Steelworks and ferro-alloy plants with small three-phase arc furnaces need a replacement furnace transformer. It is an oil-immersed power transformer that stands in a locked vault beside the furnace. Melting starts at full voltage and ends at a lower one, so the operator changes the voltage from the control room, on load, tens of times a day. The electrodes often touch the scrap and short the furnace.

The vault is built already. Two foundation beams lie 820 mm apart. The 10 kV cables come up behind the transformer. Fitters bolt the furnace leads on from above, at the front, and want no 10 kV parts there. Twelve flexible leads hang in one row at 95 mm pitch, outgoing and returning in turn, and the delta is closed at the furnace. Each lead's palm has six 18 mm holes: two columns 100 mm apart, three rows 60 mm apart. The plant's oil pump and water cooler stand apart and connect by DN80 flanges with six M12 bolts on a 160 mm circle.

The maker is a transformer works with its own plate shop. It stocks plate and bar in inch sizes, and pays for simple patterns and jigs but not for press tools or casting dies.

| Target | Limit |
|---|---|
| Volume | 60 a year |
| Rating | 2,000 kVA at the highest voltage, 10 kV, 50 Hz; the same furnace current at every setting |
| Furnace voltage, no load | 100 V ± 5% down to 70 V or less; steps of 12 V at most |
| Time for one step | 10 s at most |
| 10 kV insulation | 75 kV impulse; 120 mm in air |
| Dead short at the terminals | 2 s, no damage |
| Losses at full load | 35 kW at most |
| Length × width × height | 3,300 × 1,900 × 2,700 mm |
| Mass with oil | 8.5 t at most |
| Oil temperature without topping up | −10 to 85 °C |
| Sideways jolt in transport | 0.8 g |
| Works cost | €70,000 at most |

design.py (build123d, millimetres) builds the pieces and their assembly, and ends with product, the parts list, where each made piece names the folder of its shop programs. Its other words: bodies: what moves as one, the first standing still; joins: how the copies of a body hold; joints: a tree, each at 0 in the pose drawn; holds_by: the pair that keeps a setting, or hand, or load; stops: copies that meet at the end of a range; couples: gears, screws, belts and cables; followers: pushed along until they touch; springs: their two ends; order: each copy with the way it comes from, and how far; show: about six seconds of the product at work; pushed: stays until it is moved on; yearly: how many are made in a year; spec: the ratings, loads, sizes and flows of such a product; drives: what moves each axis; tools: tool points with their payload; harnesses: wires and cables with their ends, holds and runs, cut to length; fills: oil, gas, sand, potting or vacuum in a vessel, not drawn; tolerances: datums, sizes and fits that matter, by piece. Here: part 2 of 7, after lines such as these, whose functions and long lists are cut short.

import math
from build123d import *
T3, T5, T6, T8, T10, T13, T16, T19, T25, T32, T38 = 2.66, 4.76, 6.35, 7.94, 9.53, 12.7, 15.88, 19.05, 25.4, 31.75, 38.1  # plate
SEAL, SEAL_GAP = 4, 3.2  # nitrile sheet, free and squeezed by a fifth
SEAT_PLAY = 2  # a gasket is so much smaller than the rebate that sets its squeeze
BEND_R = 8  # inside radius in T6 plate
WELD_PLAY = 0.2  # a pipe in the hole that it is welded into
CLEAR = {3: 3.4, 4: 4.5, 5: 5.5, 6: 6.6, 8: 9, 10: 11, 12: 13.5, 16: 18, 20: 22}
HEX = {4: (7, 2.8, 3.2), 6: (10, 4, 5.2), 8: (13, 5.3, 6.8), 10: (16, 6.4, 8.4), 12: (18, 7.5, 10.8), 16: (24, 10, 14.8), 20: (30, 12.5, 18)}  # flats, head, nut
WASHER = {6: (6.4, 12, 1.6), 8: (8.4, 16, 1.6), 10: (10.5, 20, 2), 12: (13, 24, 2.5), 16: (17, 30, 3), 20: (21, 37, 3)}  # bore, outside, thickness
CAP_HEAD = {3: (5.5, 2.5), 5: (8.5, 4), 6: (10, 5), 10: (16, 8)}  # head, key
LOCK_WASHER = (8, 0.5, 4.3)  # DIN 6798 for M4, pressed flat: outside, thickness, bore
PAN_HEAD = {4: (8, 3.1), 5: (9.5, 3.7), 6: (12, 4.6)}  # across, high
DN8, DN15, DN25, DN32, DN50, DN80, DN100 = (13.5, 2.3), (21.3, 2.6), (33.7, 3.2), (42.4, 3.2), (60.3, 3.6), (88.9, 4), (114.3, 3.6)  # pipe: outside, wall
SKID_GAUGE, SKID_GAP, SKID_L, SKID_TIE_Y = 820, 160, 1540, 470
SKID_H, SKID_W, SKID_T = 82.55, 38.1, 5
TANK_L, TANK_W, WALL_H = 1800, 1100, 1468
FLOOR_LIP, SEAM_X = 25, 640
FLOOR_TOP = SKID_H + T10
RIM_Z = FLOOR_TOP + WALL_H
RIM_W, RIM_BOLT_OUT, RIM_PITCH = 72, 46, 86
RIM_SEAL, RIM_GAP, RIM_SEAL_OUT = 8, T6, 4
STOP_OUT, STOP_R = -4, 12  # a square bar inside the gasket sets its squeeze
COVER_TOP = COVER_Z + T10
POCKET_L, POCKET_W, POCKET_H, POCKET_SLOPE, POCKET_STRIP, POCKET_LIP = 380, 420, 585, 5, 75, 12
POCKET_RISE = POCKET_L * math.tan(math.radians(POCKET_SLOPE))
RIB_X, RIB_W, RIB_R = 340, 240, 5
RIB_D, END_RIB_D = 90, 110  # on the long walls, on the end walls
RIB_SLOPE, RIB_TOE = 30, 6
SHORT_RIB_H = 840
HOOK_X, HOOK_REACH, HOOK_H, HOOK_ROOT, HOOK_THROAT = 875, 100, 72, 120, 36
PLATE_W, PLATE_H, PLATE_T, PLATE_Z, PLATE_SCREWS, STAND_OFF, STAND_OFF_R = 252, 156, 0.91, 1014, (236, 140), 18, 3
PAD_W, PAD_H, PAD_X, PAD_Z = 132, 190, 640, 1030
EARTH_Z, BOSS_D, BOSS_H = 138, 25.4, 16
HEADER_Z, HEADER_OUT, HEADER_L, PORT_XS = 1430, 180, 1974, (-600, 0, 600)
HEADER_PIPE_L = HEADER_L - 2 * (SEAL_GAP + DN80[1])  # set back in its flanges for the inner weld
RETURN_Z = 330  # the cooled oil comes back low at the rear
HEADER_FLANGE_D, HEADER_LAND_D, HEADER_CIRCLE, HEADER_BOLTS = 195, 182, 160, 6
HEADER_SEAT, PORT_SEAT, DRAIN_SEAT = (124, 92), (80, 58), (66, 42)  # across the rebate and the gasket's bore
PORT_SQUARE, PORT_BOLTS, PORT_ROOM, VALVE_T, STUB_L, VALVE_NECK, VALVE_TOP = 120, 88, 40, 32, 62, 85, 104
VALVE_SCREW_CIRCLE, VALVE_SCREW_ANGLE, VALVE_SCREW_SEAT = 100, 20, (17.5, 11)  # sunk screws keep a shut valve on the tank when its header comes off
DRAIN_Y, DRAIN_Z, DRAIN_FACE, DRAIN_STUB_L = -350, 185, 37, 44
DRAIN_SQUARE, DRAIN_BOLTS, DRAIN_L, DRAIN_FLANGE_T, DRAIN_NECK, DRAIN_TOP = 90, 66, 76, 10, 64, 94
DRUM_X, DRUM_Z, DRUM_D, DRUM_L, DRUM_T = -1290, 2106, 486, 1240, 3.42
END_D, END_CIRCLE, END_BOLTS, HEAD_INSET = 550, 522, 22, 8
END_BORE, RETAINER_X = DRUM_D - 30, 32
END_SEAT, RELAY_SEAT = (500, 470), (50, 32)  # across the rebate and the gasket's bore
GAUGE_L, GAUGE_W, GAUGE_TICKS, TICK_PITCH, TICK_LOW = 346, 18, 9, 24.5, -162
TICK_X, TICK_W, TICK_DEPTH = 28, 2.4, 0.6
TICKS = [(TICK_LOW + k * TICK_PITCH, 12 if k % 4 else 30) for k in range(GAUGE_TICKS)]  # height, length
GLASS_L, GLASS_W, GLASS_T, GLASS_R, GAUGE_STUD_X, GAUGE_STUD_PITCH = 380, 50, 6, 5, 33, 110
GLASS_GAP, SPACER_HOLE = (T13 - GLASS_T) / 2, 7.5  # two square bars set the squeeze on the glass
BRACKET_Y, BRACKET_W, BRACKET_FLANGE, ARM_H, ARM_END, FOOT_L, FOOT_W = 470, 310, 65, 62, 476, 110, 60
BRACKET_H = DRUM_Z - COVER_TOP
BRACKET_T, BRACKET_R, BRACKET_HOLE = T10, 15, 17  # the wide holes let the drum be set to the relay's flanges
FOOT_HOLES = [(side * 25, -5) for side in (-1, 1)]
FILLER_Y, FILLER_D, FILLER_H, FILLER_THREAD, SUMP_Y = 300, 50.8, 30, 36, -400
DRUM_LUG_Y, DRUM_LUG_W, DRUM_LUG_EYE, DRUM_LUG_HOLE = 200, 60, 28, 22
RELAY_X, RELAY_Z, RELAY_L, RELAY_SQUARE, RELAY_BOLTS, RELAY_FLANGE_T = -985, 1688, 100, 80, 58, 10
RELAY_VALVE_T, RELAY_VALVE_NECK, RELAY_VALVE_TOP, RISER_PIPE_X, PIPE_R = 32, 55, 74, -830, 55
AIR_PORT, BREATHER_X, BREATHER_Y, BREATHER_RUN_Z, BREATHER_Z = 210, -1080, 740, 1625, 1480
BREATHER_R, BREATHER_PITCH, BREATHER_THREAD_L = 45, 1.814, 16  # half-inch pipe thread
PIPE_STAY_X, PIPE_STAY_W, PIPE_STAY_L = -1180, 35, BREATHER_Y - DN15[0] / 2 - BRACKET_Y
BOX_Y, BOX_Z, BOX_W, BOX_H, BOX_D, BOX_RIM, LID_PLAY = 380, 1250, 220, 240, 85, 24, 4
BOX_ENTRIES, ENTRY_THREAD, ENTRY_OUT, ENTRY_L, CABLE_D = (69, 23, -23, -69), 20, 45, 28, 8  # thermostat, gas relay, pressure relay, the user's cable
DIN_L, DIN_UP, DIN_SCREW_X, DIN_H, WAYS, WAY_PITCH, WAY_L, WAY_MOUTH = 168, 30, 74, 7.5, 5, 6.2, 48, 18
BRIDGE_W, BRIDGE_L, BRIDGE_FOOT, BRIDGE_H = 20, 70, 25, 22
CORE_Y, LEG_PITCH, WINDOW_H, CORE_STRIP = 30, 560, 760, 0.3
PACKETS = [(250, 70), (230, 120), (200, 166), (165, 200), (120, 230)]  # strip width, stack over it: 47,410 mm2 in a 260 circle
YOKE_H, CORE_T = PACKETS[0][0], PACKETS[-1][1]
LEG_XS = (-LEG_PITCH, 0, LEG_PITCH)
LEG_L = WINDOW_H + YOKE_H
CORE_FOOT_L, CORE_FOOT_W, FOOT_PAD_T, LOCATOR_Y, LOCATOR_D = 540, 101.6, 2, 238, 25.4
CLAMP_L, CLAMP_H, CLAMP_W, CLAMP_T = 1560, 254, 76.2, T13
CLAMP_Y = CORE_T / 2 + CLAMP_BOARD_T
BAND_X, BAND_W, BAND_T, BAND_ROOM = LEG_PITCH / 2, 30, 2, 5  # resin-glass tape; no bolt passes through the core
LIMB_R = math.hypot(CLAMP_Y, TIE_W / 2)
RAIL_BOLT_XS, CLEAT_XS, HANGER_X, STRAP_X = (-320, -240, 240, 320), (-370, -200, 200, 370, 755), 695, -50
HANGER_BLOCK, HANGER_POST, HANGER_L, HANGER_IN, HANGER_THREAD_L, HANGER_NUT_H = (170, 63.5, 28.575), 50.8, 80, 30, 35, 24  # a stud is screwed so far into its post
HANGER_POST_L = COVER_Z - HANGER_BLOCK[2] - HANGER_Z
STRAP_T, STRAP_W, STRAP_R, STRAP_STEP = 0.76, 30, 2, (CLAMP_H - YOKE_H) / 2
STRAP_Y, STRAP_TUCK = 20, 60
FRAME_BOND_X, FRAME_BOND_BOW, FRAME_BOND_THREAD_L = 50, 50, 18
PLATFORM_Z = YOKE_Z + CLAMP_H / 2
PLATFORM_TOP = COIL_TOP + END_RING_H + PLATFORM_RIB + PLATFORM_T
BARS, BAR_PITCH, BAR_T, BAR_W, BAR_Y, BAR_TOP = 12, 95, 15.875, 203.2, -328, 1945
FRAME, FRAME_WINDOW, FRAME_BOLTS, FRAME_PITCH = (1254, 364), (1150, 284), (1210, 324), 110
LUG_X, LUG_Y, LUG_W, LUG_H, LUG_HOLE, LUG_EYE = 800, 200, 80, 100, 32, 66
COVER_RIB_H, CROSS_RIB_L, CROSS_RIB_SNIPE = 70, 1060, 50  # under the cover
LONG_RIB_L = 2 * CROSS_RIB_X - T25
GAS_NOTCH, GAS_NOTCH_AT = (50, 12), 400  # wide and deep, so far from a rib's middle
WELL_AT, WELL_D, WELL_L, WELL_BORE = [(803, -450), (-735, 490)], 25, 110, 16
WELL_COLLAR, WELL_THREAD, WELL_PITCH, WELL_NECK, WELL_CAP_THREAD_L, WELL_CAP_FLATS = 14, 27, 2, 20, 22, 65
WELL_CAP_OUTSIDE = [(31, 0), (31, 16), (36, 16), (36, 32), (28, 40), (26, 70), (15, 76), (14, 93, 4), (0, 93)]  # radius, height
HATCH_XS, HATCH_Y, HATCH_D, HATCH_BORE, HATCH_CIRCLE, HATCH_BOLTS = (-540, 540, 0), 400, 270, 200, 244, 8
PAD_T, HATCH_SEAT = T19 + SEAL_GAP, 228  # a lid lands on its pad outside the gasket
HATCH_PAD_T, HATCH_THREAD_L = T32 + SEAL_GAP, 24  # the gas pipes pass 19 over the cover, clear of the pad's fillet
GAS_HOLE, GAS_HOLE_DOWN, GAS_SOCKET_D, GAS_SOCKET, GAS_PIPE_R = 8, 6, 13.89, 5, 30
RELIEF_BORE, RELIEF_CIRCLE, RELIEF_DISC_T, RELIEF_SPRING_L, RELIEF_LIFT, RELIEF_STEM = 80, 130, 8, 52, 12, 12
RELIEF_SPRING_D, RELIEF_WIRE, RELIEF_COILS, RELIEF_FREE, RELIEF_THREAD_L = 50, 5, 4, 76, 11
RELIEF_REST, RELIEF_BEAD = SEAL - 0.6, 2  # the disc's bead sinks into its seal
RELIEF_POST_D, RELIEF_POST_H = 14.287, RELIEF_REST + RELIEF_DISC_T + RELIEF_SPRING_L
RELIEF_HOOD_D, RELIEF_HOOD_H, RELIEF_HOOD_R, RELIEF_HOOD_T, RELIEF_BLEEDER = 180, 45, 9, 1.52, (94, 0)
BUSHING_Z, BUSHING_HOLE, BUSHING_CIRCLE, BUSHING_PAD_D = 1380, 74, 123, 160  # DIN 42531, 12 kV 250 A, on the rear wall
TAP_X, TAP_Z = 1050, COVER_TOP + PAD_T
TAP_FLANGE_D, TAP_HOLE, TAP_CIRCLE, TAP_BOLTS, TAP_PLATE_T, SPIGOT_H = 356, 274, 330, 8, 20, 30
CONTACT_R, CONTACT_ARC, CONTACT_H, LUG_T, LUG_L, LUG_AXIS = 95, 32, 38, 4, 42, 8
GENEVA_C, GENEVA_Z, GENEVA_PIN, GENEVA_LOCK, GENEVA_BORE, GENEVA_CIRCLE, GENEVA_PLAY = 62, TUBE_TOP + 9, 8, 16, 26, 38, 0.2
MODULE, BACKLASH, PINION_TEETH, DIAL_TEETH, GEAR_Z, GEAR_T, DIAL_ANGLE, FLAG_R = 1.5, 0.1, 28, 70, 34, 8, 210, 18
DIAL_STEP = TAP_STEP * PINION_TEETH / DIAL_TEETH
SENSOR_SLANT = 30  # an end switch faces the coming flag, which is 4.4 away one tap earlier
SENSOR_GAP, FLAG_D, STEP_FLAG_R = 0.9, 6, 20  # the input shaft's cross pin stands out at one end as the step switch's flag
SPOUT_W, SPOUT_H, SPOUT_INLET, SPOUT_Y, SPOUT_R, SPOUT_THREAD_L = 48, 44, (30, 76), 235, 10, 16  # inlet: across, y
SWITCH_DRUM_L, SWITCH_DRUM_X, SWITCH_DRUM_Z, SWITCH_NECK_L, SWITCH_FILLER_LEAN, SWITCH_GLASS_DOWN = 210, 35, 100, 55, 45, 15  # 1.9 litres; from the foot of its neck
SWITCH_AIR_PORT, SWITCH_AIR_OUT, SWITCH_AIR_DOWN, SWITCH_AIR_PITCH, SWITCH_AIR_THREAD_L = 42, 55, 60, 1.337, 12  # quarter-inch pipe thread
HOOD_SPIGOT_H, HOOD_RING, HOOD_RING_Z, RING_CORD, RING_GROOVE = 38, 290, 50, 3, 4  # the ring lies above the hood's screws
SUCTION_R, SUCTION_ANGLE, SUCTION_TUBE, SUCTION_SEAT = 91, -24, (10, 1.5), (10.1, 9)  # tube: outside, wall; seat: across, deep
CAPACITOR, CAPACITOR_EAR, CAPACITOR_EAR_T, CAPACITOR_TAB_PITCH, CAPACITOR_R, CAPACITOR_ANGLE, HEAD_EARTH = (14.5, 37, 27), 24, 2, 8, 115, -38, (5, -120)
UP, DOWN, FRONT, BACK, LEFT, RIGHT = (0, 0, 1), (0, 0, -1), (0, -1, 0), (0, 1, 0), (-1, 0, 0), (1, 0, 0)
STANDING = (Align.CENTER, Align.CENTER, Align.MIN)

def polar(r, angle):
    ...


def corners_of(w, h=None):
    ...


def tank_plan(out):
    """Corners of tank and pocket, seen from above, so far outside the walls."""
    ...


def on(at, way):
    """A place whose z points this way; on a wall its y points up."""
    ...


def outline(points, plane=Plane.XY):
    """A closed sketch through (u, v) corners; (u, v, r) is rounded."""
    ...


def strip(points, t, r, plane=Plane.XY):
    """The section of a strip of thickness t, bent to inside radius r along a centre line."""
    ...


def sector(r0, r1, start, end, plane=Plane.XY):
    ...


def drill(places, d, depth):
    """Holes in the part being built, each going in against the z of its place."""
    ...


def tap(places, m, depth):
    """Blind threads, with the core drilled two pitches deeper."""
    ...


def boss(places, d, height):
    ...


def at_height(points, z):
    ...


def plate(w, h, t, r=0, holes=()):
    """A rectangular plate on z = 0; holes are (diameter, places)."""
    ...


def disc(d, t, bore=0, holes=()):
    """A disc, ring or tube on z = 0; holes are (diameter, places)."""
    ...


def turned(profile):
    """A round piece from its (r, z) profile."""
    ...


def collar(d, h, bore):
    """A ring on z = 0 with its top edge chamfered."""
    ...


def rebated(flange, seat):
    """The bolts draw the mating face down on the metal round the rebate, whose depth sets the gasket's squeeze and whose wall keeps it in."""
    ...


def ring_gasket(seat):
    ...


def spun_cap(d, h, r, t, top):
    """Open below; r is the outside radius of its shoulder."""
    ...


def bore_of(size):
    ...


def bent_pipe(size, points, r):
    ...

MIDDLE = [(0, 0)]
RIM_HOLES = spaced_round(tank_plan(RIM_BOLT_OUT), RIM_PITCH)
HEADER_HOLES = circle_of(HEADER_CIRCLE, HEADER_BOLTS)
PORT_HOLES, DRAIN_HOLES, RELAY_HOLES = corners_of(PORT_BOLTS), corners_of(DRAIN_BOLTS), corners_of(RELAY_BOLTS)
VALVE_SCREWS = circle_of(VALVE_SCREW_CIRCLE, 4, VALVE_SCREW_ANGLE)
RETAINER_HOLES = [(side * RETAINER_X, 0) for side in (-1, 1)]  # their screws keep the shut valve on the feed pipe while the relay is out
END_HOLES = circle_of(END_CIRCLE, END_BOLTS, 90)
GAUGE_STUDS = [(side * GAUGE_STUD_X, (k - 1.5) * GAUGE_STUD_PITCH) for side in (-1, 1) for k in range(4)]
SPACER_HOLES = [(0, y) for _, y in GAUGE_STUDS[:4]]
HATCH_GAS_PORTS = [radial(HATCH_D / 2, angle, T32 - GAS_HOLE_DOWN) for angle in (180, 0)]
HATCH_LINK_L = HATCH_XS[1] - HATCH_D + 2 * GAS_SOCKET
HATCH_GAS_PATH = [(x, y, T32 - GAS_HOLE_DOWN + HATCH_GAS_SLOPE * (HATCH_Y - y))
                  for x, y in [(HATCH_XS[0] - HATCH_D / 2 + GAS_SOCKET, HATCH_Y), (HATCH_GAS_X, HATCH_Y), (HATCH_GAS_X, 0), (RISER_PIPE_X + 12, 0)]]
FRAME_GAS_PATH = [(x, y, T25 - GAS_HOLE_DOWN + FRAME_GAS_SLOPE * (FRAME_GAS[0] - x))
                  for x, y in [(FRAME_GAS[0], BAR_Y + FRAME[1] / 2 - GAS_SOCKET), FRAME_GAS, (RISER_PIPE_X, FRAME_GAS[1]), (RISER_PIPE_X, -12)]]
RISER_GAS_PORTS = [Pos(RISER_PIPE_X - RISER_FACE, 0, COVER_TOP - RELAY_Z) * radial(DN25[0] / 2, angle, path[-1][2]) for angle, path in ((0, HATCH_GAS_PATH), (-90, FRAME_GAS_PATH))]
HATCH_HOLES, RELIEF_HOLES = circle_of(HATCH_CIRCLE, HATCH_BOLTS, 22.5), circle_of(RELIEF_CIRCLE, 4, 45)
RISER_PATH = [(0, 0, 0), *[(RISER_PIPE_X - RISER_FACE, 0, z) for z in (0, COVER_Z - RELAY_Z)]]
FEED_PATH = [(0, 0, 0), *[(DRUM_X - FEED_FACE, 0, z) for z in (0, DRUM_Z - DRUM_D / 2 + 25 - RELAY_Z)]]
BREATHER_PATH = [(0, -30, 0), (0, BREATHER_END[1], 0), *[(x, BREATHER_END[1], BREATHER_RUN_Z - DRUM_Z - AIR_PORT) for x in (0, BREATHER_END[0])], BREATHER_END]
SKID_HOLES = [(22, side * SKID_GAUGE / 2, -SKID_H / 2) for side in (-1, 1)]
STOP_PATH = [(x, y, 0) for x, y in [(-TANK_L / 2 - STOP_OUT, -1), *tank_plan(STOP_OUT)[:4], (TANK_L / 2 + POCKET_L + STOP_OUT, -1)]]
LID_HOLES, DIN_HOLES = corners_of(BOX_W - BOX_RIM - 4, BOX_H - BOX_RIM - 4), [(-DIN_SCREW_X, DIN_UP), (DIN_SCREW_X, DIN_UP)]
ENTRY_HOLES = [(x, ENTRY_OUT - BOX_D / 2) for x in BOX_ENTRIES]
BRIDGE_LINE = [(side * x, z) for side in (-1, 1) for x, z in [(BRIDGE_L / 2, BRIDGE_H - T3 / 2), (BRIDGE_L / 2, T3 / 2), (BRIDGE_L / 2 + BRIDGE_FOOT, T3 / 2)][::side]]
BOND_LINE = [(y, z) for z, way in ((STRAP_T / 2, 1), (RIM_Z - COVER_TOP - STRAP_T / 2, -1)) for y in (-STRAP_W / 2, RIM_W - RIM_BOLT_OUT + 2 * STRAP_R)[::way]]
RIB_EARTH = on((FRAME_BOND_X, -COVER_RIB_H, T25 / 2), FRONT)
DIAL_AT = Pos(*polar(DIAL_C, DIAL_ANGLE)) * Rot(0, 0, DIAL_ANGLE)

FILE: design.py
SUCTION_AT = polar(SUCTION_R, SUCTION_ANGLE)
SPOUT_END, SPOUT_SIDE = on((0, SPOUT_Y + RELAY_SQUARE / 2, SPOUT_H / 2), BACK), on((-RELAY_SQUARE / 2, SPOUT_Y, SPOUT_H / 2), LEFT)
SPOUT_BORE_L = SPOUT_Y + RELAY_SQUARE / 2 - SPOUT_INLET[1] + SPOUT_INLET[0] / 2 + 1
SPOUT_HALF = [(SPOUT_W / 2, SPOUT_INLET[1] - SPOUT_W / 2, SPOUT_R), (SPOUT_W / 2, SPOUT_Y - RELAY_SQUARE / 2, SPOUT_R), *[(RELAY_SQUARE / 2, SPOUT_Y + side * RELAY_SQUARE / 2, 5) for side in (-1, 1)]]
SPOUT_PLAN = SPOUT_HALF + [(-x, y, r) for x, y, r in SPOUT_HALF[::-1]]
SPOUT_HOLES = [(x, SPOUT_Y + y, SPOUT_H) for x, y in RELAY_HOLES]
HOOD_NOTCH_W, HOOD_NOTCH_TOP = SPOUT_W + 2 * SPOUT_R + 2, SPOUT_H + 0.5
SWITCH_AIR_PATH = [(-T10, 0, 0), (SWITCH_AIR_OUT, 0, 0), (SWITCH_AIR_OUT, 0, -SWITCH_AIR_DOWN)]
SWITCH_DRUM_PORTS = [(DN25[0], on((-SWITCH_DRUM_X, 0, -DN100[0] / 2), DOWN)), (FILLER_D, Rot(-SWITCH_FILLER_LEAN, 0, 0) * Pos(0, 0, DN100[0] / 2))]
HOOD_GROOVE = [(HOOD_RING / 2 + RING_CORD + r, HOOD_RING_Z + z) for r, z in corners_of(2 * RING_CORD, RING_GROOVE)]
CAPACITOR_AT = Rot(0, 0, CAPACITOR_ANGLE) * Pos(CAPACITOR_R, 0, TAP_PLATE_T)
HEAD_SCREWS = [CAPACITOR_AT * Pos(0, CAPACITOR_EAR), Pos(*HEAD_EARTH, TAP_PLATE_T)]
SENSORS_AT = [Pos(GENEVA_C, -STEP_FLAG_R - SENSOR_GAP, TAP_PLATE_T) * Rot(0, 0, -90),  # counts turns of the input shaft; the other two end the travel
              *[DIAL_AT * Rot(0, 0, side * 3 * DIAL_STEP) * Pos(FLAG_R, 0) * Rot(0, 0, side * SENSOR_SLANT) * Pos(FLAG_D / 2 + SENSOR_GAP, 0, TAP_PLATE_T) for side in (-1, 1)]]


# ================================================================ standard parts
def make_hex_bolt(m, length):
    with BuildPart() as part:
        with BuildSketch():
            RegularPolygon(HEX[m][0] / 2, 6, major_radius=False)
        extrude(amount=HEX[m][1])
        boss([(0, 0, -length)], m, length)
    return part.part


def make_nut(m, height=None):
    with BuildPart() as part:
        with BuildSketch():
            RegularPolygon(HEX[m][0] / 2, 6, major_radius=False)
            Circle(m / 2, mode=Mode.SUBTRACT)
        extrude(amount=height or HEX[m][2])
    return part.part


def make_washer_nut(m):
    """A nut on a captive conical washer, drawn pressed flat."""
    with BuildPart() as part:
        add(make_washer(m))
        with Locations((0, 0, WASHER[m][2])):
            add(make_nut(m))
    return part.part


def make_washer_bolt(m, length):
    """A bolt on a captive washer, whose underside bears on z = 0."""
    with BuildPart() as part:
        add(make_washer(m))
        with Locations((0, 0, WASHER[m][2])):
            add(make_hex_bolt(m, length))
    return part.part


def make_washer(m, outside=None):
    bore, d, t = WASHER[m]
    return disc(outside or d, t, bore)


def make_lock_washer():
    return disc(*LOCK_WASHER)


def make_cap_screw(m, length):
    with BuildPart() as part:
        boss(MIDDLE, CAP_HEAD[m][0], m)
        boss([(0, 0, -length)], m, length)
        with BuildSketch(Plane.XY.offset(m)):
            RegularPolygon(CAP_HEAD[m][1] / 2, 6, major_radius=False)
        extrude(amount=-0.55 * m, mode=Mode.SUBTRACT)
    return part.part


def make_pan_screw(m, length):
    d, h = PAN_HEAD[m]
    return turned([(0, -length), (m / 2, -length), (m / 2, 0), (d / 2, 0), (d / 2, h, h / 2), (0, h)])


def make_stud(m, length):
    with BuildPart() as part:
        boss([(0, 0, -length)], m, length)
    return part.part


def make_weld_stud(m, length):
    return turned([(0, 0), (m / 2 + 0.5, 0), (m / 2 + 0.5, 2), (m / 2, 2), (m / 2, length), (0, length)])


def make_cable_lug(m, width):
    """DIN 46235: the palm lies on z = 0, the barrel points along x; drawn crimped on its cable."""
    with BuildPart() as part:
        with BuildSketch():
            with Locations((7, 0)):
                RectangleRounded(width + 14, width, 7)
            Circle(WASHER[m][0] / 2, mode=Mode.SUBTRACT)
        extrude(amount=LUG_T)
        boss([on((LUG_L, 0, LUG_AXIS), LEFT)], 15, 26)
    return part.part


def make_dowel(d, length):
    return disc(d, length)


def make_rivet(d, grip):
    r, h = 0.875 * d, 0.6 * d
    return turned([(0, h), (r, h, 0.9 * h), (r, 0), (d / 2, 0), (d / 2, -grip), (r, -grip), (r, -grip - h, 0.9 * h), (0, -grip - h)])


def make_o_ring(bore, cord):
    with BuildPart() as part:
        Torus((bore + cord) / 2, cord / 2)
    return part.part


# ================================================================ tank
def channel(w, h, t, plane):
    """The back lies on u = 0, the flanges point along u."""
    return outline([(0, -h / 2), (w, -h / 2), (w, t - h / 2), (t, t - h / 2), (t, h / 2 - t), (w, h / 2 - t), (w, h / 2), (0, h / 2)], plane)


def make_skid_channel():
    with BuildPart() as part:
        extrude(channel(SKID_W, SKID_H, SKID_T, Plane.XZ), SKID_L / 2, both=True)
        drill([on(at, DOWN) for at in SKID_HOLES], CLEAR[12], SKID_T)  # anchor holes
    return part.part


def make_skid_tie():
    return plate(SKID_GAP, SKID_H, T6)


def make_tank_floor():
    return plate(TANK_L + 2 * FLOOR_LIP, TANK_W + 2 * FLOOR_LIP, T10)


def make_locator_pin():  # its weld lies in a chamfer and is dressed flush
    return turned([(0, 0), (LOCATOR_D / 2 - 4, 0), (LOCATOR_D / 2, 4), (LOCATOR_D / 2, 22), (6, 38), (0, 38)])


def wall_places(xs, z):
    return [(x, z - FLOOR_TOP - WALL_H / 2) for x in xs]


def make_front_wall():
    return plate(2 * SEAM_X, WALL_H, T6, holes=[(DN50[0] + WELD_PLAY, wall_places(PORT_XS, HEADER_Z))])


def make_rear_wall():
    return plate(2 * SEAM_X, WALL_H, T6, holes=[(DN50[0] + WELD_PLAY, wall_places(PORT_XS, RETURN_Z)), (BUSHING_PAD_D - 30, wall_places(LEG_XS, BUSHING_Z))])


def end_wall_section():
    """An end wall wraps round both corners to the seams; its outer face lies on x = 0."""
    y, leg = (TANK_W - T6) / 2, SEAM_X - TANK_L / 2
    return strip([(leg, -y), (-T6 / 2, -y), (-T6 / 2, y), (leg, y)], T6, BEND_R)


def make_left_wall():
    with BuildPart() as part:
        extrude(end_wall_section(), WALL_H)
    return part.part


def make_right_wall():
    with BuildPart() as part:
        extrude(end_wall_section(), WALL_H)
        with Locations((0, 0, WALL_H - POCKET_H)):  # opens into the pocket
            Box(4 * T6, POCKET_W - 2 * T6, POCKET_H, align=STANDING, mode=Mode.SUBTRACT)
        drill([on((0, DRAIN_Y, DRAIN_Z - FLOOR_TOP), RIGHT)], DN32[0] + WELD_PLAY, T6)
    return part.part


def make_pocket_side():
    with BuildPart() as part:
        extrude(outline([(0, POCKET_STRIP), (POCKET_L, POCKET_STRIP + POCKET_RISE), (POCKET_L, POCKET_H), (0, POCKET_H)]), T6)
    return part.part


def make_pocket_strip():
    with BuildPart() as part:
        extrude(outline([(0, 0), (POCKET_L, POCKET_RISE), (POCKET_L, POCKET_STRIP + POCKET_RISE), (0, POCKET_STRIP)]), T6)
    return part.part


def make_pocket_end():
    return plate(POCKET_W - 2 * T6, POCKET_H - POCKET_RISE, T6)


def make_pocket_floor():
    with BuildPart() as part:
        Box(POCKET_L + POCKET_LIP, POCKET_W + 2 * POCKET_LIP, T6, align=(Align.MIN, Align.CENTER, Align.MAX))
    return part.part


def rim_frame(t, inside):
    with BuildPart() as part:
        extrude(outline([(*p, 6) for p in tank_plan(RIM_W)]), t)
        extrude(outline([(*p, BEND_R) for p in tank_plan(inside)]), t, mode=Mode.SUBTRACT)
        drill(at_height(RIM_HOLES, t), CLEAR[12], t)
    return part.part


def make_tank_rim():
    return rim_frame(T16, -T6 - 4)


def make_rim_gasket():
    return rim_frame(RIM_SEAL, RIM_SEAL_OUT)


def make_gasket_stop():  # half of the way round the rim
    with BuildPart() as part:
        extrude(strip([p[:2] for p in STOP_PATH], RIM_GAP, STOP_R - RIM_GAP / 2), RIM_GAP / 2, both=True)
    return part.part


def rib_knee(depth):
    """Where a stiffener's legs begin to taper: so far from its end, and so far off the wall."""
    knee = depth - RIB_R - T5
    return (knee - RIB_TOE) / math.tan(math.radians(RIB_SLOPE)), knee


def make_stiffener(depth=RIB_D, height=WALL_H):
    """A pressed channel that stands on the wall z = 0, upright along y, its legs tapered at both ends."""
    x, end, (taper, knee) = (RIB_W - T5) / 2, height / 2, rib_knee(depth)
    with BuildPart() as part:
        extrude(strip([(-x, 0), (-x, depth - T5 / 2), (x, depth - T5 / 2), (x, 0)], T5, RIB_R, Plane.XZ), end, both=True)
        for s in (-1, 1):
            slope = [(s * end, RIB_TOE), (s * (end - taper), knee), (s * (end - taper), depth), (s * end, depth)]
            extrude(outline(slope, Plane.YZ), RIB_W, both=True, mode=Mode.SUBTRACT)
    return part.part


def make_deep_stiffener():
    return make_stiffener(END_RIB_D)


def make_short_stiffener():  # under the pocket
    return make_stiffener(END_RIB_D, SHORT_RIB_H)


def make_stiffener_end(depth=RIB_D):
    """Closes the taper, from the knee on y = 0."""
    slope = math.radians(RIB_SLOPE)
    with BuildPart() as part:
        with BuildSketch():
            Rectangle(RIB_W, rib_knee(depth)[0] / math.cos(slope) - T10 * math.tan(slope), align=(Align.CENTER, Align.MIN))
        extrude(amount=T10)
    return part.part


def make_deep_stiffener_end():
    return make_stiffener_end(END_RIB_D)


def make_lifting_hook():
    inner, outer, r = 36, 36 + HOOK_THROAT, HOOK_THROAT / 2 - 1
    with BuildPart() as part:
        extrude(outline([(0, 0), (HOOK_REACH, 0, 10), (HOOK_REACH, -HOOK_H, 10), (outer, -HOOK_H, 6), (outer, -46, r), (inner, -46, r),
                         (inner, -HOOK_ROOT, 20), (0, -HOOK_ROOT)]), T19)
    return part.part


def stand_off_section(span, plane):
    u = (span - T3) / 2
    return strip([(-u, 0), (-u, STAND_OFF - T3 / 2), (u, STAND_OFF - T3 / 2), (u, 0)], T3, STAND_OFF_R, plane)


def make_plate_holder():
    with BuildPart() as part:
        extrude(stand_off_section(PLATE_H + 10, Plane.YZ), PLATE_W / 2 + 3, both=True)
        drill(at_height(corners_of(*PLATE_SCREWS), STAND_OFF), 4, T3)
    return part.part


def make_rating_plate():
    return plate(PLATE_W, PLATE_H, PLATE_T, 2, [(CLEAR[4], corners_of(*PLATE_SCREWS))])


def make_instrument_pad():
    with BuildPart() as part:
        extrude(stand_off_section(PAD_W, Plane.XZ), PAD_H / 2, both=True)
    return part.part


def make_tapped_boss():
    return collar(BOSS_D, BOSS_H, 12)


# ================================================================ oil headers and valves
def make_port_stub():
    return disc(DN50[0], STUB_L, bore_of(DN50))


def make_port_flange():  # square DN50 valve flange, four M12 on a 125 circle
    return rebated(plate(PORT_SQUARE, PORT_SQUARE, T16, 12, [(DN50[0] + WELD_PLAY, MIDDLE), (CLEAR[12], PORT_HOLES)]), PORT_SEAT)


def make_tank_flange():
    return rebated(plate(PORT_SQUARE, PORT_SQUARE, T16, 12, [(DN50[0] + WELD_PLAY, MIDDLE), (10, VALVE_SCREWS)]), PORT_SEAT)


def make_port_gasket():
    return ring_gasket(PORT_SEAT)


def make_header_pipe():
    with BuildPart() as part:
        with BuildSketch(Plane.YZ):
            Circle(DN80[0] / 2)
            Circle(bore_of(DN80) / 2, mode=Mode.SUBTRACT)
        extrude(amount=HEADER_PIPE_L / 2, both=True)
        drill([(x, 0, 0) for x in PORT_XS], DN50[0] + WELD_PLAY, DN80[0])
    return part.part


def make_header_flange():  # DN80 with a raised face, six M12 on a 160 circle
    with BuildPart() as part:
        boss(MIDDLE, HEADER_FLANGE_D, T16)
        boss(MIDDLE, HEADER_LAND_D, T19)
        drill([(0, 0, T19)], DN80[0] + WELD_PLAY, T19)
        drill(at_height(HEADER_HOLES, T19), CLEAR[12], T19)
    return rebated(part.part, HEADER_SEAT)


def make_header_gasket():
    return ring_gasket(HEADER_SEAT)


def make_header_blank():
    return disc(HEADER_FLANGE_D, T8, 0, [(CLEAR[12], HEADER_HOLES)])


def make_butterfly_body(square, t, bore, neck, hole, holes):
    """The oil runs along z, the stem stands along y; a lug on the neck ends the quarter turn."""
    with BuildPart() as part:
        with BuildSketch():
            RectangleRounded(square, square, square / 10)
        extrude(amount=t / 2, both=True)
        boss([on((0, 0, 0), BACK)], 26, neck)
        extrude(sector(7.5, 11, -15, 15, Plane.ZX.offset(neck)), 4)
        drill([(0, 0, t / 2)], bore, t)
        drill(at_height(holes, t / 2), hole, t)
        drill([on((0, neck, 0), BACK)], 10.1, neck + bore / 2 + 8.1)
    return part.part


def make_port_valve_body():
    with BuildPart() as part:
        add(make_butterfly_body(PORT_SQUARE, VALVE_T, 50, VALVE_NECK, 12, PORT_HOLES))
        drill(at_height(VALVE_SCREWS, VALVE_T / 2), CLEAR[10], VALVE_T)
        drill(at_height(VALVE_SCREWS, VALVE_T / 2), *VALVE_SCREW_SEAT)
    return part.part


def make_butterfly_disc(bore, neck, top):
    """Drawn open, with its stem and the spanner head."""
    with BuildPart() as part:
        with BuildSketch():
            Circle(bore / 2 - 0.1)
            Rectangle(5, bore, align=(Align.CENTER, Align.MIN), mode=Mode.INTERSECT)
        revolve(axis=Axis.X)
        boss([on((0, -bore / 2 - 8, 0), BACK)], 10, top + bore / 2 + 8)
        boss([on((0, neck + 0.1, 0), BACK)], 26, top - neck - 0.1)
        extrude(sector(7.2, 11.3, -105, 15, Plane.ZX.offset(neck)), 4.5, mode=Mode.SUBTRACT)
        with Locations((-14.5, top, 0), (14.5, top, 0)):
            Box(10, 22, 30, mode=Mode.SUBTRACT)
    return part.part


def make_drain_stub():
    return disc(DN32[0], DRAIN_STUB_L, bore_of(DN32))


def make_drain_flange():
    return rebated(plate(DRAIN_SQUARE, DRAIN_SQUARE, T13, 6, [(DN32[0] + WELD_PLAY, MIDDLE), (8, DRAIN_HOLES)]), DRAIN_SEAT)


def make_drain_gasket():
    return ring_gasket(DRAIN_SEAT)


def make_drain_blank():
    return rebated(plate(DRAIN_SQUARE, DRAIN_SQUARE, T10, 6, [(CLEAR[8], DRAIN_HOLES)]), DRAIN_SEAT)


def make_drain_valve_body():
    with BuildPart() as part:
        Cylinder(30, DRAIN_L)
        with BuildSketch(Plane.XY.offset(-DRAIN_L / 2), Plane.XY.offset(DRAIN_L / 2 - DRAIN_FLANGE_T)):
            RectangleRounded(DRAIN_SQUARE, DRAIN_SQUARE, 6)
        extrude(amount=DRAIN_FLANGE_T)
        boss([on((0, 0, 0), BACK)], 50, DRAIN_NECK)
        extrude(sector(21, 24, -15, 15, Plane.ZX.offset(DRAIN_NECK)), 4)
        drill([(0, 0, DRAIN_L / 2)], 25, DRAIN_L)
        drill([on((0, DRAIN_NECK, 0), BACK)], 40.1, DRAIN_NECK + 18.1)
        drill(at_height(DRAIN_HOLES, DRAIN_L / 2), 8, DRAIN_FLANGE_T)
        drill(at_height(DRAIN_HOLES, DRAIN_FLANGE_T - DRAIN_L / 2), CLEAR[8], DRAIN_FLANGE_T)
        drill([on((0, 54.1, 0), BACK)], 44.2, 4.2)
    return part.part


def make_drain_valve_plug():
    """Drawn shut, with its cap."""
    with BuildPart() as part:
        revolve(outline([(0, -18), (20, -18), (20, 50), (22, 50), (22, 54), (20, 54), (20, DRAIN_NECK + 0.1), (30, DRAIN_NECK + 0.1),
                         (28, DRAIN_TOP, 12), (0, DRAIN_TOP)]), Axis.Y)
        extrude(sector(20.7, 24.3, -105, 15, Plane.ZX.offset(DRAIN_NECK)), 4.5, mode=Mode.SUBTRACT)
        drill([on((20, 0, 0), RIGHT)], 25, 40)
        with Locations((0, DRAIN_TOP, 0)):  # socket for a square key
            Box(13, 24, 13, mode=Mode.SUBTRACT)
    return part.part


# ================================================================ cover and its fittings
def make_tank_cover():
    with BuildPart() as part:
        extrude(outline([(*p, 6) for p in tank_plan(RIM_W)]), T10)
        with BuildSketch():
            with Locations((0, BAR_Y)):
                RectangleRounded(*FRAME_WINDOW, 12)
        extrude(amount=T10, mode=Mode.SUBTRACT)
        drill(at_height(RIM_HOLES, T10), CLEAR[12], T10)
        drill([(TAP_X, 0, T10)], TAP_HOLE, T10)
        drill([(x, HATCH_Y, T10) for x in HATCH_XS], HATCH_BORE, T10)
        drill(at_height(WELL_AT, T10), WELL_D + WELD_PLAY, T10)
        drill([(RISER_PIPE_X, 0, T10)], DN25[0] + WELD_PLAY, T10)
    return part.part


def cover_rib(length, t, snipe=0):
    """Hangs from the cover, y = 0; its notches let fault gas run along the cover to the relay."""
    half = [(length / 2, 0), (length / 2, snipe - COVER_RIB_H), (length / 2 - snipe, -COVER_RIB_H)][:3 if snipe else 2]
    with BuildPart() as part:
        extrude(outline(half + [(-x, y) for x, y in half[::-1]]), t)
        with BuildSketch():
            with Locations((-GAS_NOTCH_AT, 0), (GAS_NOTCH_AT, 0)):
                RectangleRounded(GAS_NOTCH[0], 2 * GAS_NOTCH[1], BEND_R)
        extrude(amount=t, mode=Mode.SUBTRACT)
    return part.part


def make_cross_rib():  # with the long ribs it keeps the cover flat up to the relief valve's 55 kPa
    return cover_rib(CROSS_RIB_L, T25, CROSS_RIB_SNIPE)


def make_long_rib():
    with BuildPart() as part:
        add(cover_rib(LONG_RIB_L, T25))
        tap([RIB_EARTH], 8, FRAME_BOND_THREAD_L)
    return part.part


def make_cover_lug():
    return plate(LUG_W, LUG_H, T16, 3, [(LUG_HOLE, [(0, LUG_EYE - LUG_H / 2)])])


def make_rim_bond():
    with BuildPart() as part:
        extrude(strip(BOND_LINE, STRAP_T, STRAP_R, Plane.YZ), STRAP_W / 2, both=True)
        drill([(0, 0, STRAP_T)], CLEAR[12], COVER_TOP - RIM_Z + 2 * STRAP_T)
    return part.part


def make_hanger_block():  # takes the pull of the hanger post to the lug above
    return plate(*HANGER_BLOCK)


def make_hanger_post():
    """Welded to block and cross rib, it reaches down to the upper clamp and stays the core against jolts from the side."""
    with BuildPart() as part:
        Box(HANGER_POST, HANGER_POST, HANGER_POST_L, align=STANDING)
        tap([on((0, 0, 0), DOWN)], 20, HANGER_THREAD_L)
    return part.part

def make_thermometer_well():
    r, top, relief, bore = WELL_THREAD / 2, WELL_COLLAR + WELL_NECK, WELL_COLLAR + 2 * WELL_PITCH, WELL_BORE / 2
    return turned([(0, -WELL_L), (WELL_D / 2, -WELL_L, 3), (WELL_D / 2, 0), (22, 0), (22, WELL_COLLAR), (r - 1.5, WELL_COLLAR), (r - 1.5, relief),
                   (r, relief), (r, top - 1.5), (r - 1.5, top), (bore, top), (bore, 10 - WELL_L), (0, 10 - WELL_L - 0.6 * bore)])


def well_cap_blank():
    r, core, deep = WELL_THREAD / 2, (WELL_THREAD - WELL_PITCH) / 2, WELL_CAP_THREAD_L + 4 * WELL_PITCH
    return turned([(r, 0), *WELL_CAP_OUTSIDE, (0, deep + 0.6 * core), (core, deep), (core, WELL_CAP_THREAD_L), (r, WELL_CAP_THREAD_L)])


def make_well_cap():
    with BuildPart() as part:
        add(well_cap_blank())
        with BuildSketch():
            RegularPolygon(WELL_CAP_FLATS / 2, 6, major_radius=False)
        extrude(amount=WELL_CAP_OUTSIDE[-1][1], mode=Mode.INTERSECT)
    return part.part


def make_oil_thermostat():
    with BuildPart() as part:
        revolve(outline([(0, -WELL_L), (6, -WELL_L), (6, 22), (WELL_THREAD / 2, 22), (WELL_THREAD / 2, 0), (19, 0), (19, 34), (45, 34), (45, 84, 5), (0, 84)], Plane.XZ), Axis.Z)
        boss([on((-40, 0, 58), LEFT)], 20, 25)  # cable gland
    return part.part


def gas_ports(places, wall):
    """Holes through the part being built, each with a socket for its pipe."""
    drill(places, GAS_HOLE, wall + 1)
    drill(places, GAS_SOCKET_D, GAS_SOCKET)
    with Locations(*places), Locations((0, 0, -GAS_SOCKET)):  # the drill's point
        Cone(GAS_HOLE / 2, GAS_SOCKET_D / 2, 0.3 * (GAS_SOCKET_D - GAS_HOLE), align=(Align.CENTER, Align.CENTER, Align.MAX), mode=Mode.SUBTRACT)


def make_hatch_pad(ports=2):
    with BuildPart() as part:
        add(disc(HATCH_D, HATCH_PAD_T, HATCH_BORE))
        drill([(0, 0, HATCH_PAD_T)], HATCH_SEAT, SEAL_GAP)
        tap(at_height(HATCH_HOLES, HATCH_PAD_T), 10, HATCH_THREAD_L)
        gas_ports(HATCH_GAS_PORTS[:ports], (HATCH_D - HATCH_BORE) / 2)
    return part.part


def make_end_hatch_pad():
    return make_hatch_pad(1)


def make_hatch_link_pipe():
    return disc(DN8[0], HATCH_LINK_L, bore_of(DN8))


def make_hatch_gas_pipe():
    return bent_pipe(DN8, HATCH_GAS_PATH, GAS_PIPE_R)


def make_frame_gas_pipe():
    return bent_pipe(DN8, FRAME_GAS_PATH, GAS_PIPE_R)


def make_hatch_gasket():
    return disc(HATCH_SEAT - SEAT_PLAY, SEAL, HATCH_BORE + 2)


def make_hatch_plate():  # the line leads are bolted to the bushings through here
    return disc(HATCH_D, T10, 8, [(CLEAR[10], HATCH_HOLES)])


def make_relief_seat():
    with BuildPart() as part:
        boss(MIDDLE, HATCH_D, T19)
        drill([(0, 0, T19)], RELIEF_BORE, T19)
        drill(at_height(HATCH_HOLES, T19), CLEAR[10], T19)
        tap(at_height(RELIEF_HOLES, T19), 8, RELIEF_THREAD_L)
        drill([(*RELIEF_BLEEDER, T19)], 8, T19)
    return part.part


def make_relief_seal():
    return disc(RELIEF_BORE + 18, SEAL, RELIEF_BORE + 2)


def make_relief_disc():
    """Its shoulder stops the lift under the bridge; the pin above shows that it has blown."""
    r, t, shoulder = RELIEF_BORE / 2 + 10, RELIEF_DISC_T, RELIEF_DISC_T + RELIEF_SPRING_L - RELIEF_LIFT
    stem = RELIEF_STEM / 2 - 0.15
    bead = [(0, RELIEF_BEAD), (r - 6, RELIEF_BEAD), (r - 6, 0), (r - 4, 0), (r - 4, RELIEF_BEAD), (r, RELIEF_BEAD)]
    return turned([*bead, (r, t), (19, t), (19, t + 6), (10, t + 6), (10, shoulder), (stem, shoulder), (stem, shoulder + 24), (stem - 1, shoulder + 25), (0, shoulder + 25)])


def make_relief_spring():  # presses with 355 N, so the disc lifts at 55 kPa
    return disc(RELIEF_SPRING_D, RELIEF_SPRING_L, RELIEF_SPRING_D - 2 * RELIEF_WIRE)


def make_relief_post():
    return disc(RELIEF_POST_D, RELIEF_POST_H, CLEAR[8])


def make_relief_bridge():
    return disc(RELIEF_CIRCLE + 30, T6, RELIEF_STEM, [(CLEAR[8], RELIEF_HOLES)])


def make_relief_hood():
    """Lies on the bridge, keeps dirt off the seat and turns the hot oil down onto the cover."""
    t = RELIEF_HOOD_T
    with BuildPart() as part:
        add(spun_cap(RELIEF_HOOD_D, RELIEF_HOOD_H, RELIEF_HOOD_R, t, t))
        drill([(0, 0, t)], RELIEF_STEM + 2, t)
        drill(at_height(RELIEF_HOLES, t), CLEAR[8], t)
    return part.part


# ================================================================ conservator, gas relay and breather
def make_conservator_shell():
    with BuildPart() as part:
        with BuildSketch(Plane.XZ):
            Circle(DRUM_D / 2)
            Circle(DRUM_D / 2 - DRUM_T, mode=Mode.SUBTRACT)
        extrude(amount=DRUM_L / 2, both=True)
        drill([(0, 0, 0)], DN25[0] + WELD_PLAY, DRUM_D)
        drill([(0, SUMP_Y, 0)], BOSS_D + WELD_PLAY, DRUM_D)
        drill([(0, FILLER_Y, DRUM_D)], FILLER_D + WELD_PLAY, DRUM_D)
    return part.part


def make_conservator_back():
    return disc(DRUM_D - 2 * DRUM_T - WELD_PLAY, T6, 0, [(DN15[0] + WELD_PLAY, [(0, AIR_PORT)])])


def make_conservator_ring():
    return rebated(disc(END_D, T13, END_BORE, [(8, END_HOLES)]), END_SEAT)


def make_conservator_lug():
    r = DRUM_LUG_W / 2
    with BuildPart() as part:
        extrude(outline([(-r, 0), (r, 0), (r, DRUM_LUG_EYE + r, r - 5), (-r, DRUM_LUG_EYE + r, r - 5)]), T8)
        drill([(0, DRUM_LUG_EYE, T8)], DRUM_LUG_HOLE, T8)
    return part.part


def make_conservator_gasket():
    return ring_gasket(END_SEAT)


def make_gauge_plate():
    with BuildPart() as part:
        with BuildSketch():
            Circle(END_D / 2)
            SlotOverall(GAUGE_L, GAUGE_W, rotation=90, mode=Mode.SUBTRACT)
        extrude(amount=T6)
        drill(at_height(END_HOLES, T6), CLEAR[8], T6)
        with BuildSketch(Plane.XY.offset(T6)):
            for y, length in TICKS:
                with Locations((TICK_X, y)):
                    SlotOverall(length, TICK_W)
        extrude(amount=-TICK_DEPTH, mode=Mode.SUBTRACT)
    return part.part


def slotted(w, length, t, holes=()):
    with BuildPart() as part:
        with BuildSketch():
            RectangleRounded(w, length, GLASS_R)
            SlotOverall(GAUGE_L, GAUGE_W, rotation=90, mode=Mode.SUBTRACT)
        extrude(amount=t)
        if holes:
            drill(at_height(holes, t), CLEAR[6], t)
    return part.part


def make_gauge_gasket():
    return slotted(GLASS_W, GLASS_L, SEAL)


def make_gauge_glass():
    return plate(GLASS_W, GLASS_L, GLASS_T, GLASS_R)


def make_gauge_spacer():
    return plate(T13, GLASS_L, T13, holes=[(SPACER_HOLE, SPACER_HOLES)])


def make_gauge_frame():
    return slotted(2 * GAUGE_STUD_X + 22, GLASS_L, T6, GAUGE_STUDS)


def make_front_bracket():
    """Its face lies on y = 0 and its flanges point along y; the drum's axis stands over x = 0."""
    x, edge, flange_h = (BRACKET_W - BRACKET_T) / 2, BRACKET_W / 2 - BRACKET_R - BRACKET_T, BRACKET_H - 210
    with BuildPart() as part:
        extrude(strip([(-x, BRACKET_FLANGE), (-x, BRACKET_T / 2), (x, BRACKET_T / 2), (x, BRACKET_FLANGE)], BRACKET_T, BRACKET_R), flange_h)
        with Locations((edge - 4, 0, 0)):  # the right flange's bend is relieved above the arm
            Box(BRACKET_W, BRACKET_FLANGE, ARM_H + 10, align=Align.MIN, mode=Mode.SUBTRACT)
        extrude(outline([(edge - 4, 0), (ARM_END, 0), (ARM_END, ARM_H, 18), (edge - 4, ARM_H)], Plane.XZ), -BRACKET_T)
        drill([on((0, 0, BRACKET_H), FRONT)], DRUM_D, BRACKET_FLANGE)
    return part.part


def make_rear_bracket():
    with BuildPart() as part:
        mirror(make_front_bracket(), Plane.XZ)
    return part.part


def make_bracket_foot():  # welded beside the arm, which keeps its whole depth
    return plate(FOOT_L, FOOT_W, T16, holes=[(BRACKET_HOLE, FOOT_HOLES)])


def make_filler_neck():
    return collar(FILLER_D, FILLER_H, FILLER_THREAD)


def make_screw_plug(thread, length, flats):
    with BuildPart() as part:
        boss([(0, 0, -length)], thread, length)
        boss(MIDDLE, thread + 8, 4)
        with BuildSketch(Plane.XY.offset(4)):
            RegularPolygon(flats / 2, 6, major_radius=False)
        extrude(amount=9)
    return part.part


def make_riser_pipe():
    with BuildPart() as part:
        add(bent_pipe(DN25, RISER_PATH, PIPE_R))
        drill(RISER_GAS_PORTS, DN8[0] + WELD_PLAY, 2 * DN25[1])
    return part.part


def make_feed_pipe():  # ends 25 above the drum's bottom, so that sludge stays behind
    return bent_pipe(DN25, FEED_PATH, PIPE_R)


def make_relay_flange(holes=RELAY_HOLES):  # square DN25 flange
    return rebated(plate(RELAY_SQUARE, RELAY_SQUARE, T13, 8, [(DN25[0] + WELD_PLAY, MIDDLE), (CLEAR[8], holes)]), RELAY_SEAT)


def make_feed_flange():
    return make_relay_flange(RELAY_HOLES + RETAINER_HOLES)


def make_relay_gasket():
    return ring_gasket(RELAY_SEAT)


def make_relay_valve_body():
    with BuildPart() as part:
        add(make_butterfly_body(RELAY_SQUARE, RELAY_VALVE_T, 25, RELAY_VALVE_NECK, CLEAR[8], RELAY_HOLES))
        drill(at_height(RETAINER_HOLES, RELAY_VALVE_T / 2), 8, RELAY_VALVE_T)
    return rebated(part.part, RELAY_SEAT)


def make_gas_relay():
    """The oil runs along z; the float chamber and the terminal head stand along y."""
    with BuildPart() as part:
        Cylinder(28, RELAY_L)
        with BuildSketch(Plane.XY.offset(-RELAY_L / 2), Plane.XY.offset(RELAY_L / 2 - RELAY_FLANGE_T)):
            RectangleRounded(RELAY_SQUARE, RELAY_SQUARE, 8)
            with Locations(*RELAY_HOLES):
                Circle(4, mode=Mode.SUBTRACT)
        extrude(amount=RELAY_FLANGE_T)
        with BuildSketch(Plane.ZX.offset(-36)):
            RectangleRounded(72, 92, 8)
        extrude(amount=94)
        with BuildSketch(Plane.ZX.offset(58)):
            RectangleRounded(100, 110, 8)
        extrude(amount=54)
        chamfer(part.faces().sort_by(Axis.Y)[-1].edges(), 3)
        boss([on((-57, 66, 0), BACK)], 14, 40)  # gas cock
        boss([on((55, 84, 0), RIGHT)], 22, 22)  # cable gland
        boss([(0, 74, 50)], 14, 6)  # test button
        drill([(0, 0, RELAY_L / 2)], bore_of(DN25), RELAY_L)
    return part.part


def make_breather_pipe():
    return bent_pipe(DN15, BREATHER_PATH, BREATHER_R)


def make_pipe_stay():  # holds the breather's pipe to the rear bracket
    return plate(PIPE_STAY_W, PIPE_STAY_L, T13)


def make_breather():
    r = DN15[0] / 2
    return turned([(r, 15), (18, 15), (18, -10), (52, -18), (52, -36), (47, -36), (47, -196), (52, -196), (52, -212), (36, -216), (36, -262, 8), (6, -262), (6, 0), (r, 0)])


# ================================================================ marshalling box
def make_box_body():
    """Back and both sides; the back lies on z = 0."""
    x = (BOX_W - T3) / 2
    with BuildPart() as part:
        extrude(strip([(-x, BOX_D), (-x, T3 / 2), (x, T3 / 2), (x, BOX_D)], T3, STAND_OFF_R, Plane.XZ), BOX_H / 2 - T5, both=True)
        drill(at_height(DIN_HOLES, T3), 5, T3)
    return part.part


def make_box_roof():
    return plate(BOX_W, BOX_D, T5)


def make_box_floor():  # tapped M20 x 1.5 for cable glands
    return plate(BOX_W, BOX_D, T5, holes=[(ENTRY_THREAD, ENTRY_HOLES)])


def box_frame(t, hole):
    with BuildPart() as part:
        with BuildSketch():
            Rectangle(BOX_W, BOX_H)
            RectangleRounded(BOX_W - 2 * BOX_RIM, BOX_H - 2 * BOX_RIM, 10, mode=Mode.SUBTRACT)
        extrude(amount=t)
        drill(at_height(LID_HOLES, t), hole, t)
    return part.part


def make_box_frame():
    return box_frame(T6, 6)


def make_box_gasket():
    return box_frame(SEAL, CLEAR[6])


def make_box_lid():
    """Its inner face lies on z = 0; the folded edges shed water past the gasket."""
    with BuildPart() as part:
        for span, length, plane in ((BOX_W, BOX_H, Plane.XZ), (BOX_H, BOX_W, Plane.YZ)):
            u = span / 2 + LID_PLAY + STAND_OFF_R + T3 / 2
            extrude(strip([(-u, T3 - STAND_OFF), (-u, T3 / 2), (u, T3 / 2), (u, T3 - STAND_OFF)], T3, STAND_OFF_R, plane), length / 2 + 1, both=True)
        drill(at_height(LID_HOLES, T3), CLEAR[6], T3)
    return part.part


def make_din_rail():  # EN 60715, 35 x 7.5
    half = [(13.5, 0), (13.5, DIN_H - 1), (17.5, DIN_H - 1), (17.5, DIN_H), (12.5, DIN_H), (12.5, 1)]
    with BuildPart() as part:
        extrude(outline(half + [(-y, z) for y, z in half[::-1]], Plane.YZ), DIN_L / 2, both=True)
        with BuildSketch():
            with Locations(*[(25 * k, 0) for k in range(-3, 4)]):
                SlotOverall(15, 5.3)
        extrude(amount=1, mode=Mode.SUBTRACT)
    return part.part


def make_terminal_block():
    """Four through terminals and an earth terminal, whose screwed foot grips the rail's lips under z = 0."""
    end, xs = WAY_L / 2, [(k - WAYS // 2) * WAY_PITCH for k in range(WAYS)]
    half = [(17.6, 0), (17.6, -1.1), (15.5, -1.1), (15.5, -4), (end, -4), (end, 26), (15, 30), (15, 40)]
    with BuildPart() as part:
        extrude(outline(half + [(-y, z) for y, z in half[::-1]], Plane.YZ), WAYS * WAY_PITCH / 2, both=True)
        drill([(x, y, 40) for x in xs for y in (-10, 10)], 4.4, 8)
        drill([on((x, way[1] * end, WAY_MOUTH), way) for x in xs for way in (FRONT, BACK)], 4, 1)
    return part.part


def make_cable_gland():
    """Drawn closed on its cable."""
    with BuildPart() as part:
        revolve(outline([(0, -8), (ENTRY_THREAD / 2, -8), (ENTRY_THREAD / 2, 0), (11.5, 0), (11.5, ENTRY_L, 5), (0, ENTRY_L)], Plane.XZ), Axis.Z)
        with BuildSketch(Plane.XY, Plane.XY.offset(12)):
            RegularPolygon(12, 6, major_radius=False)
        extrude(amount=6)
        drill([(0, 0, ENTRY_L)], CABLE_D, ENTRY_L + 8)
    return part.part


def make_cable_bridge():
    with BuildPart() as part:
        extrude(strip(BRIDGE_LINE, T3, STAND_OFF_R, Plane.YZ), BRIDGE_W / 2, both=True)
    return part.part


# ================================================================ core and frame
def stacked(shape):
    """Stepped packets of mitred strip, stacked along y; shape gives the outline of a strip of half-width h."""
    with BuildPart() as part:
        for width, stack in PACKETS:
            extrude(outline(shape(width / 2), Plane.XZ), stack / 2, both=True)
    return part.part


def make_outer_limb():
    return stacked(lambda h: [(-h, h), (h, -h), (h, LEG_L + h), (-h, LEG_L - h)])


def make_centre_limb():
    return stacked(lambda h: [(-h, h), (0, 0), (h, h), (h, LEG_L - h), (0, LEG_L), (-h, LEG_L - h)])


def make_core_yoke():
    return stacked(lambda h: [(-LEG_PITCH - h, -h), (LEG_PITCH + h, -h), (LEG_PITCH - h, h), (h, h), (0, 0), (-h, h), (h - LEG_PITCH, h)])


def make_top_yoke():
    """Laced into the limbs once the coils are on; two of its sheets part for the earth strap."""
    with BuildPart() as part:
        mirror(make_core_yoke(), Plane.XY)
        with Locations((STRAP_X, STRAP_Y, YOKE_H / 2 - STRAP_TUCK)):
            Box(STRAP_W, STRAP_T, STRAP_TUCK, align=STANDING, mode=Mode.SUBTRACT)
    return part.part


def make_limb_band():
    """Binds a limb and its tie bars to size before the coil goes over."""
    return wound((LIMB_R, LIMB_R + BAND_T), PLATFORM_TOP - PLATFORM_Z)


def make_yoke_band():
    """Draws a pair of clamps onto their yoke between the limbs."""
    span = 2 * (CLAMP_Y + CLAMP_W)
    with BuildPart() as part:
        with BuildSketch():
            RectangleRounded(span + 2 * BAND_T, CLAMP_H + 2 * BAND_T, BAND_T)
            Rectangle(span, CLAMP_H, mode=Mode.SUBTRACT)
        extrude(amount=BAND_W / 2, both=True)
    return part.part
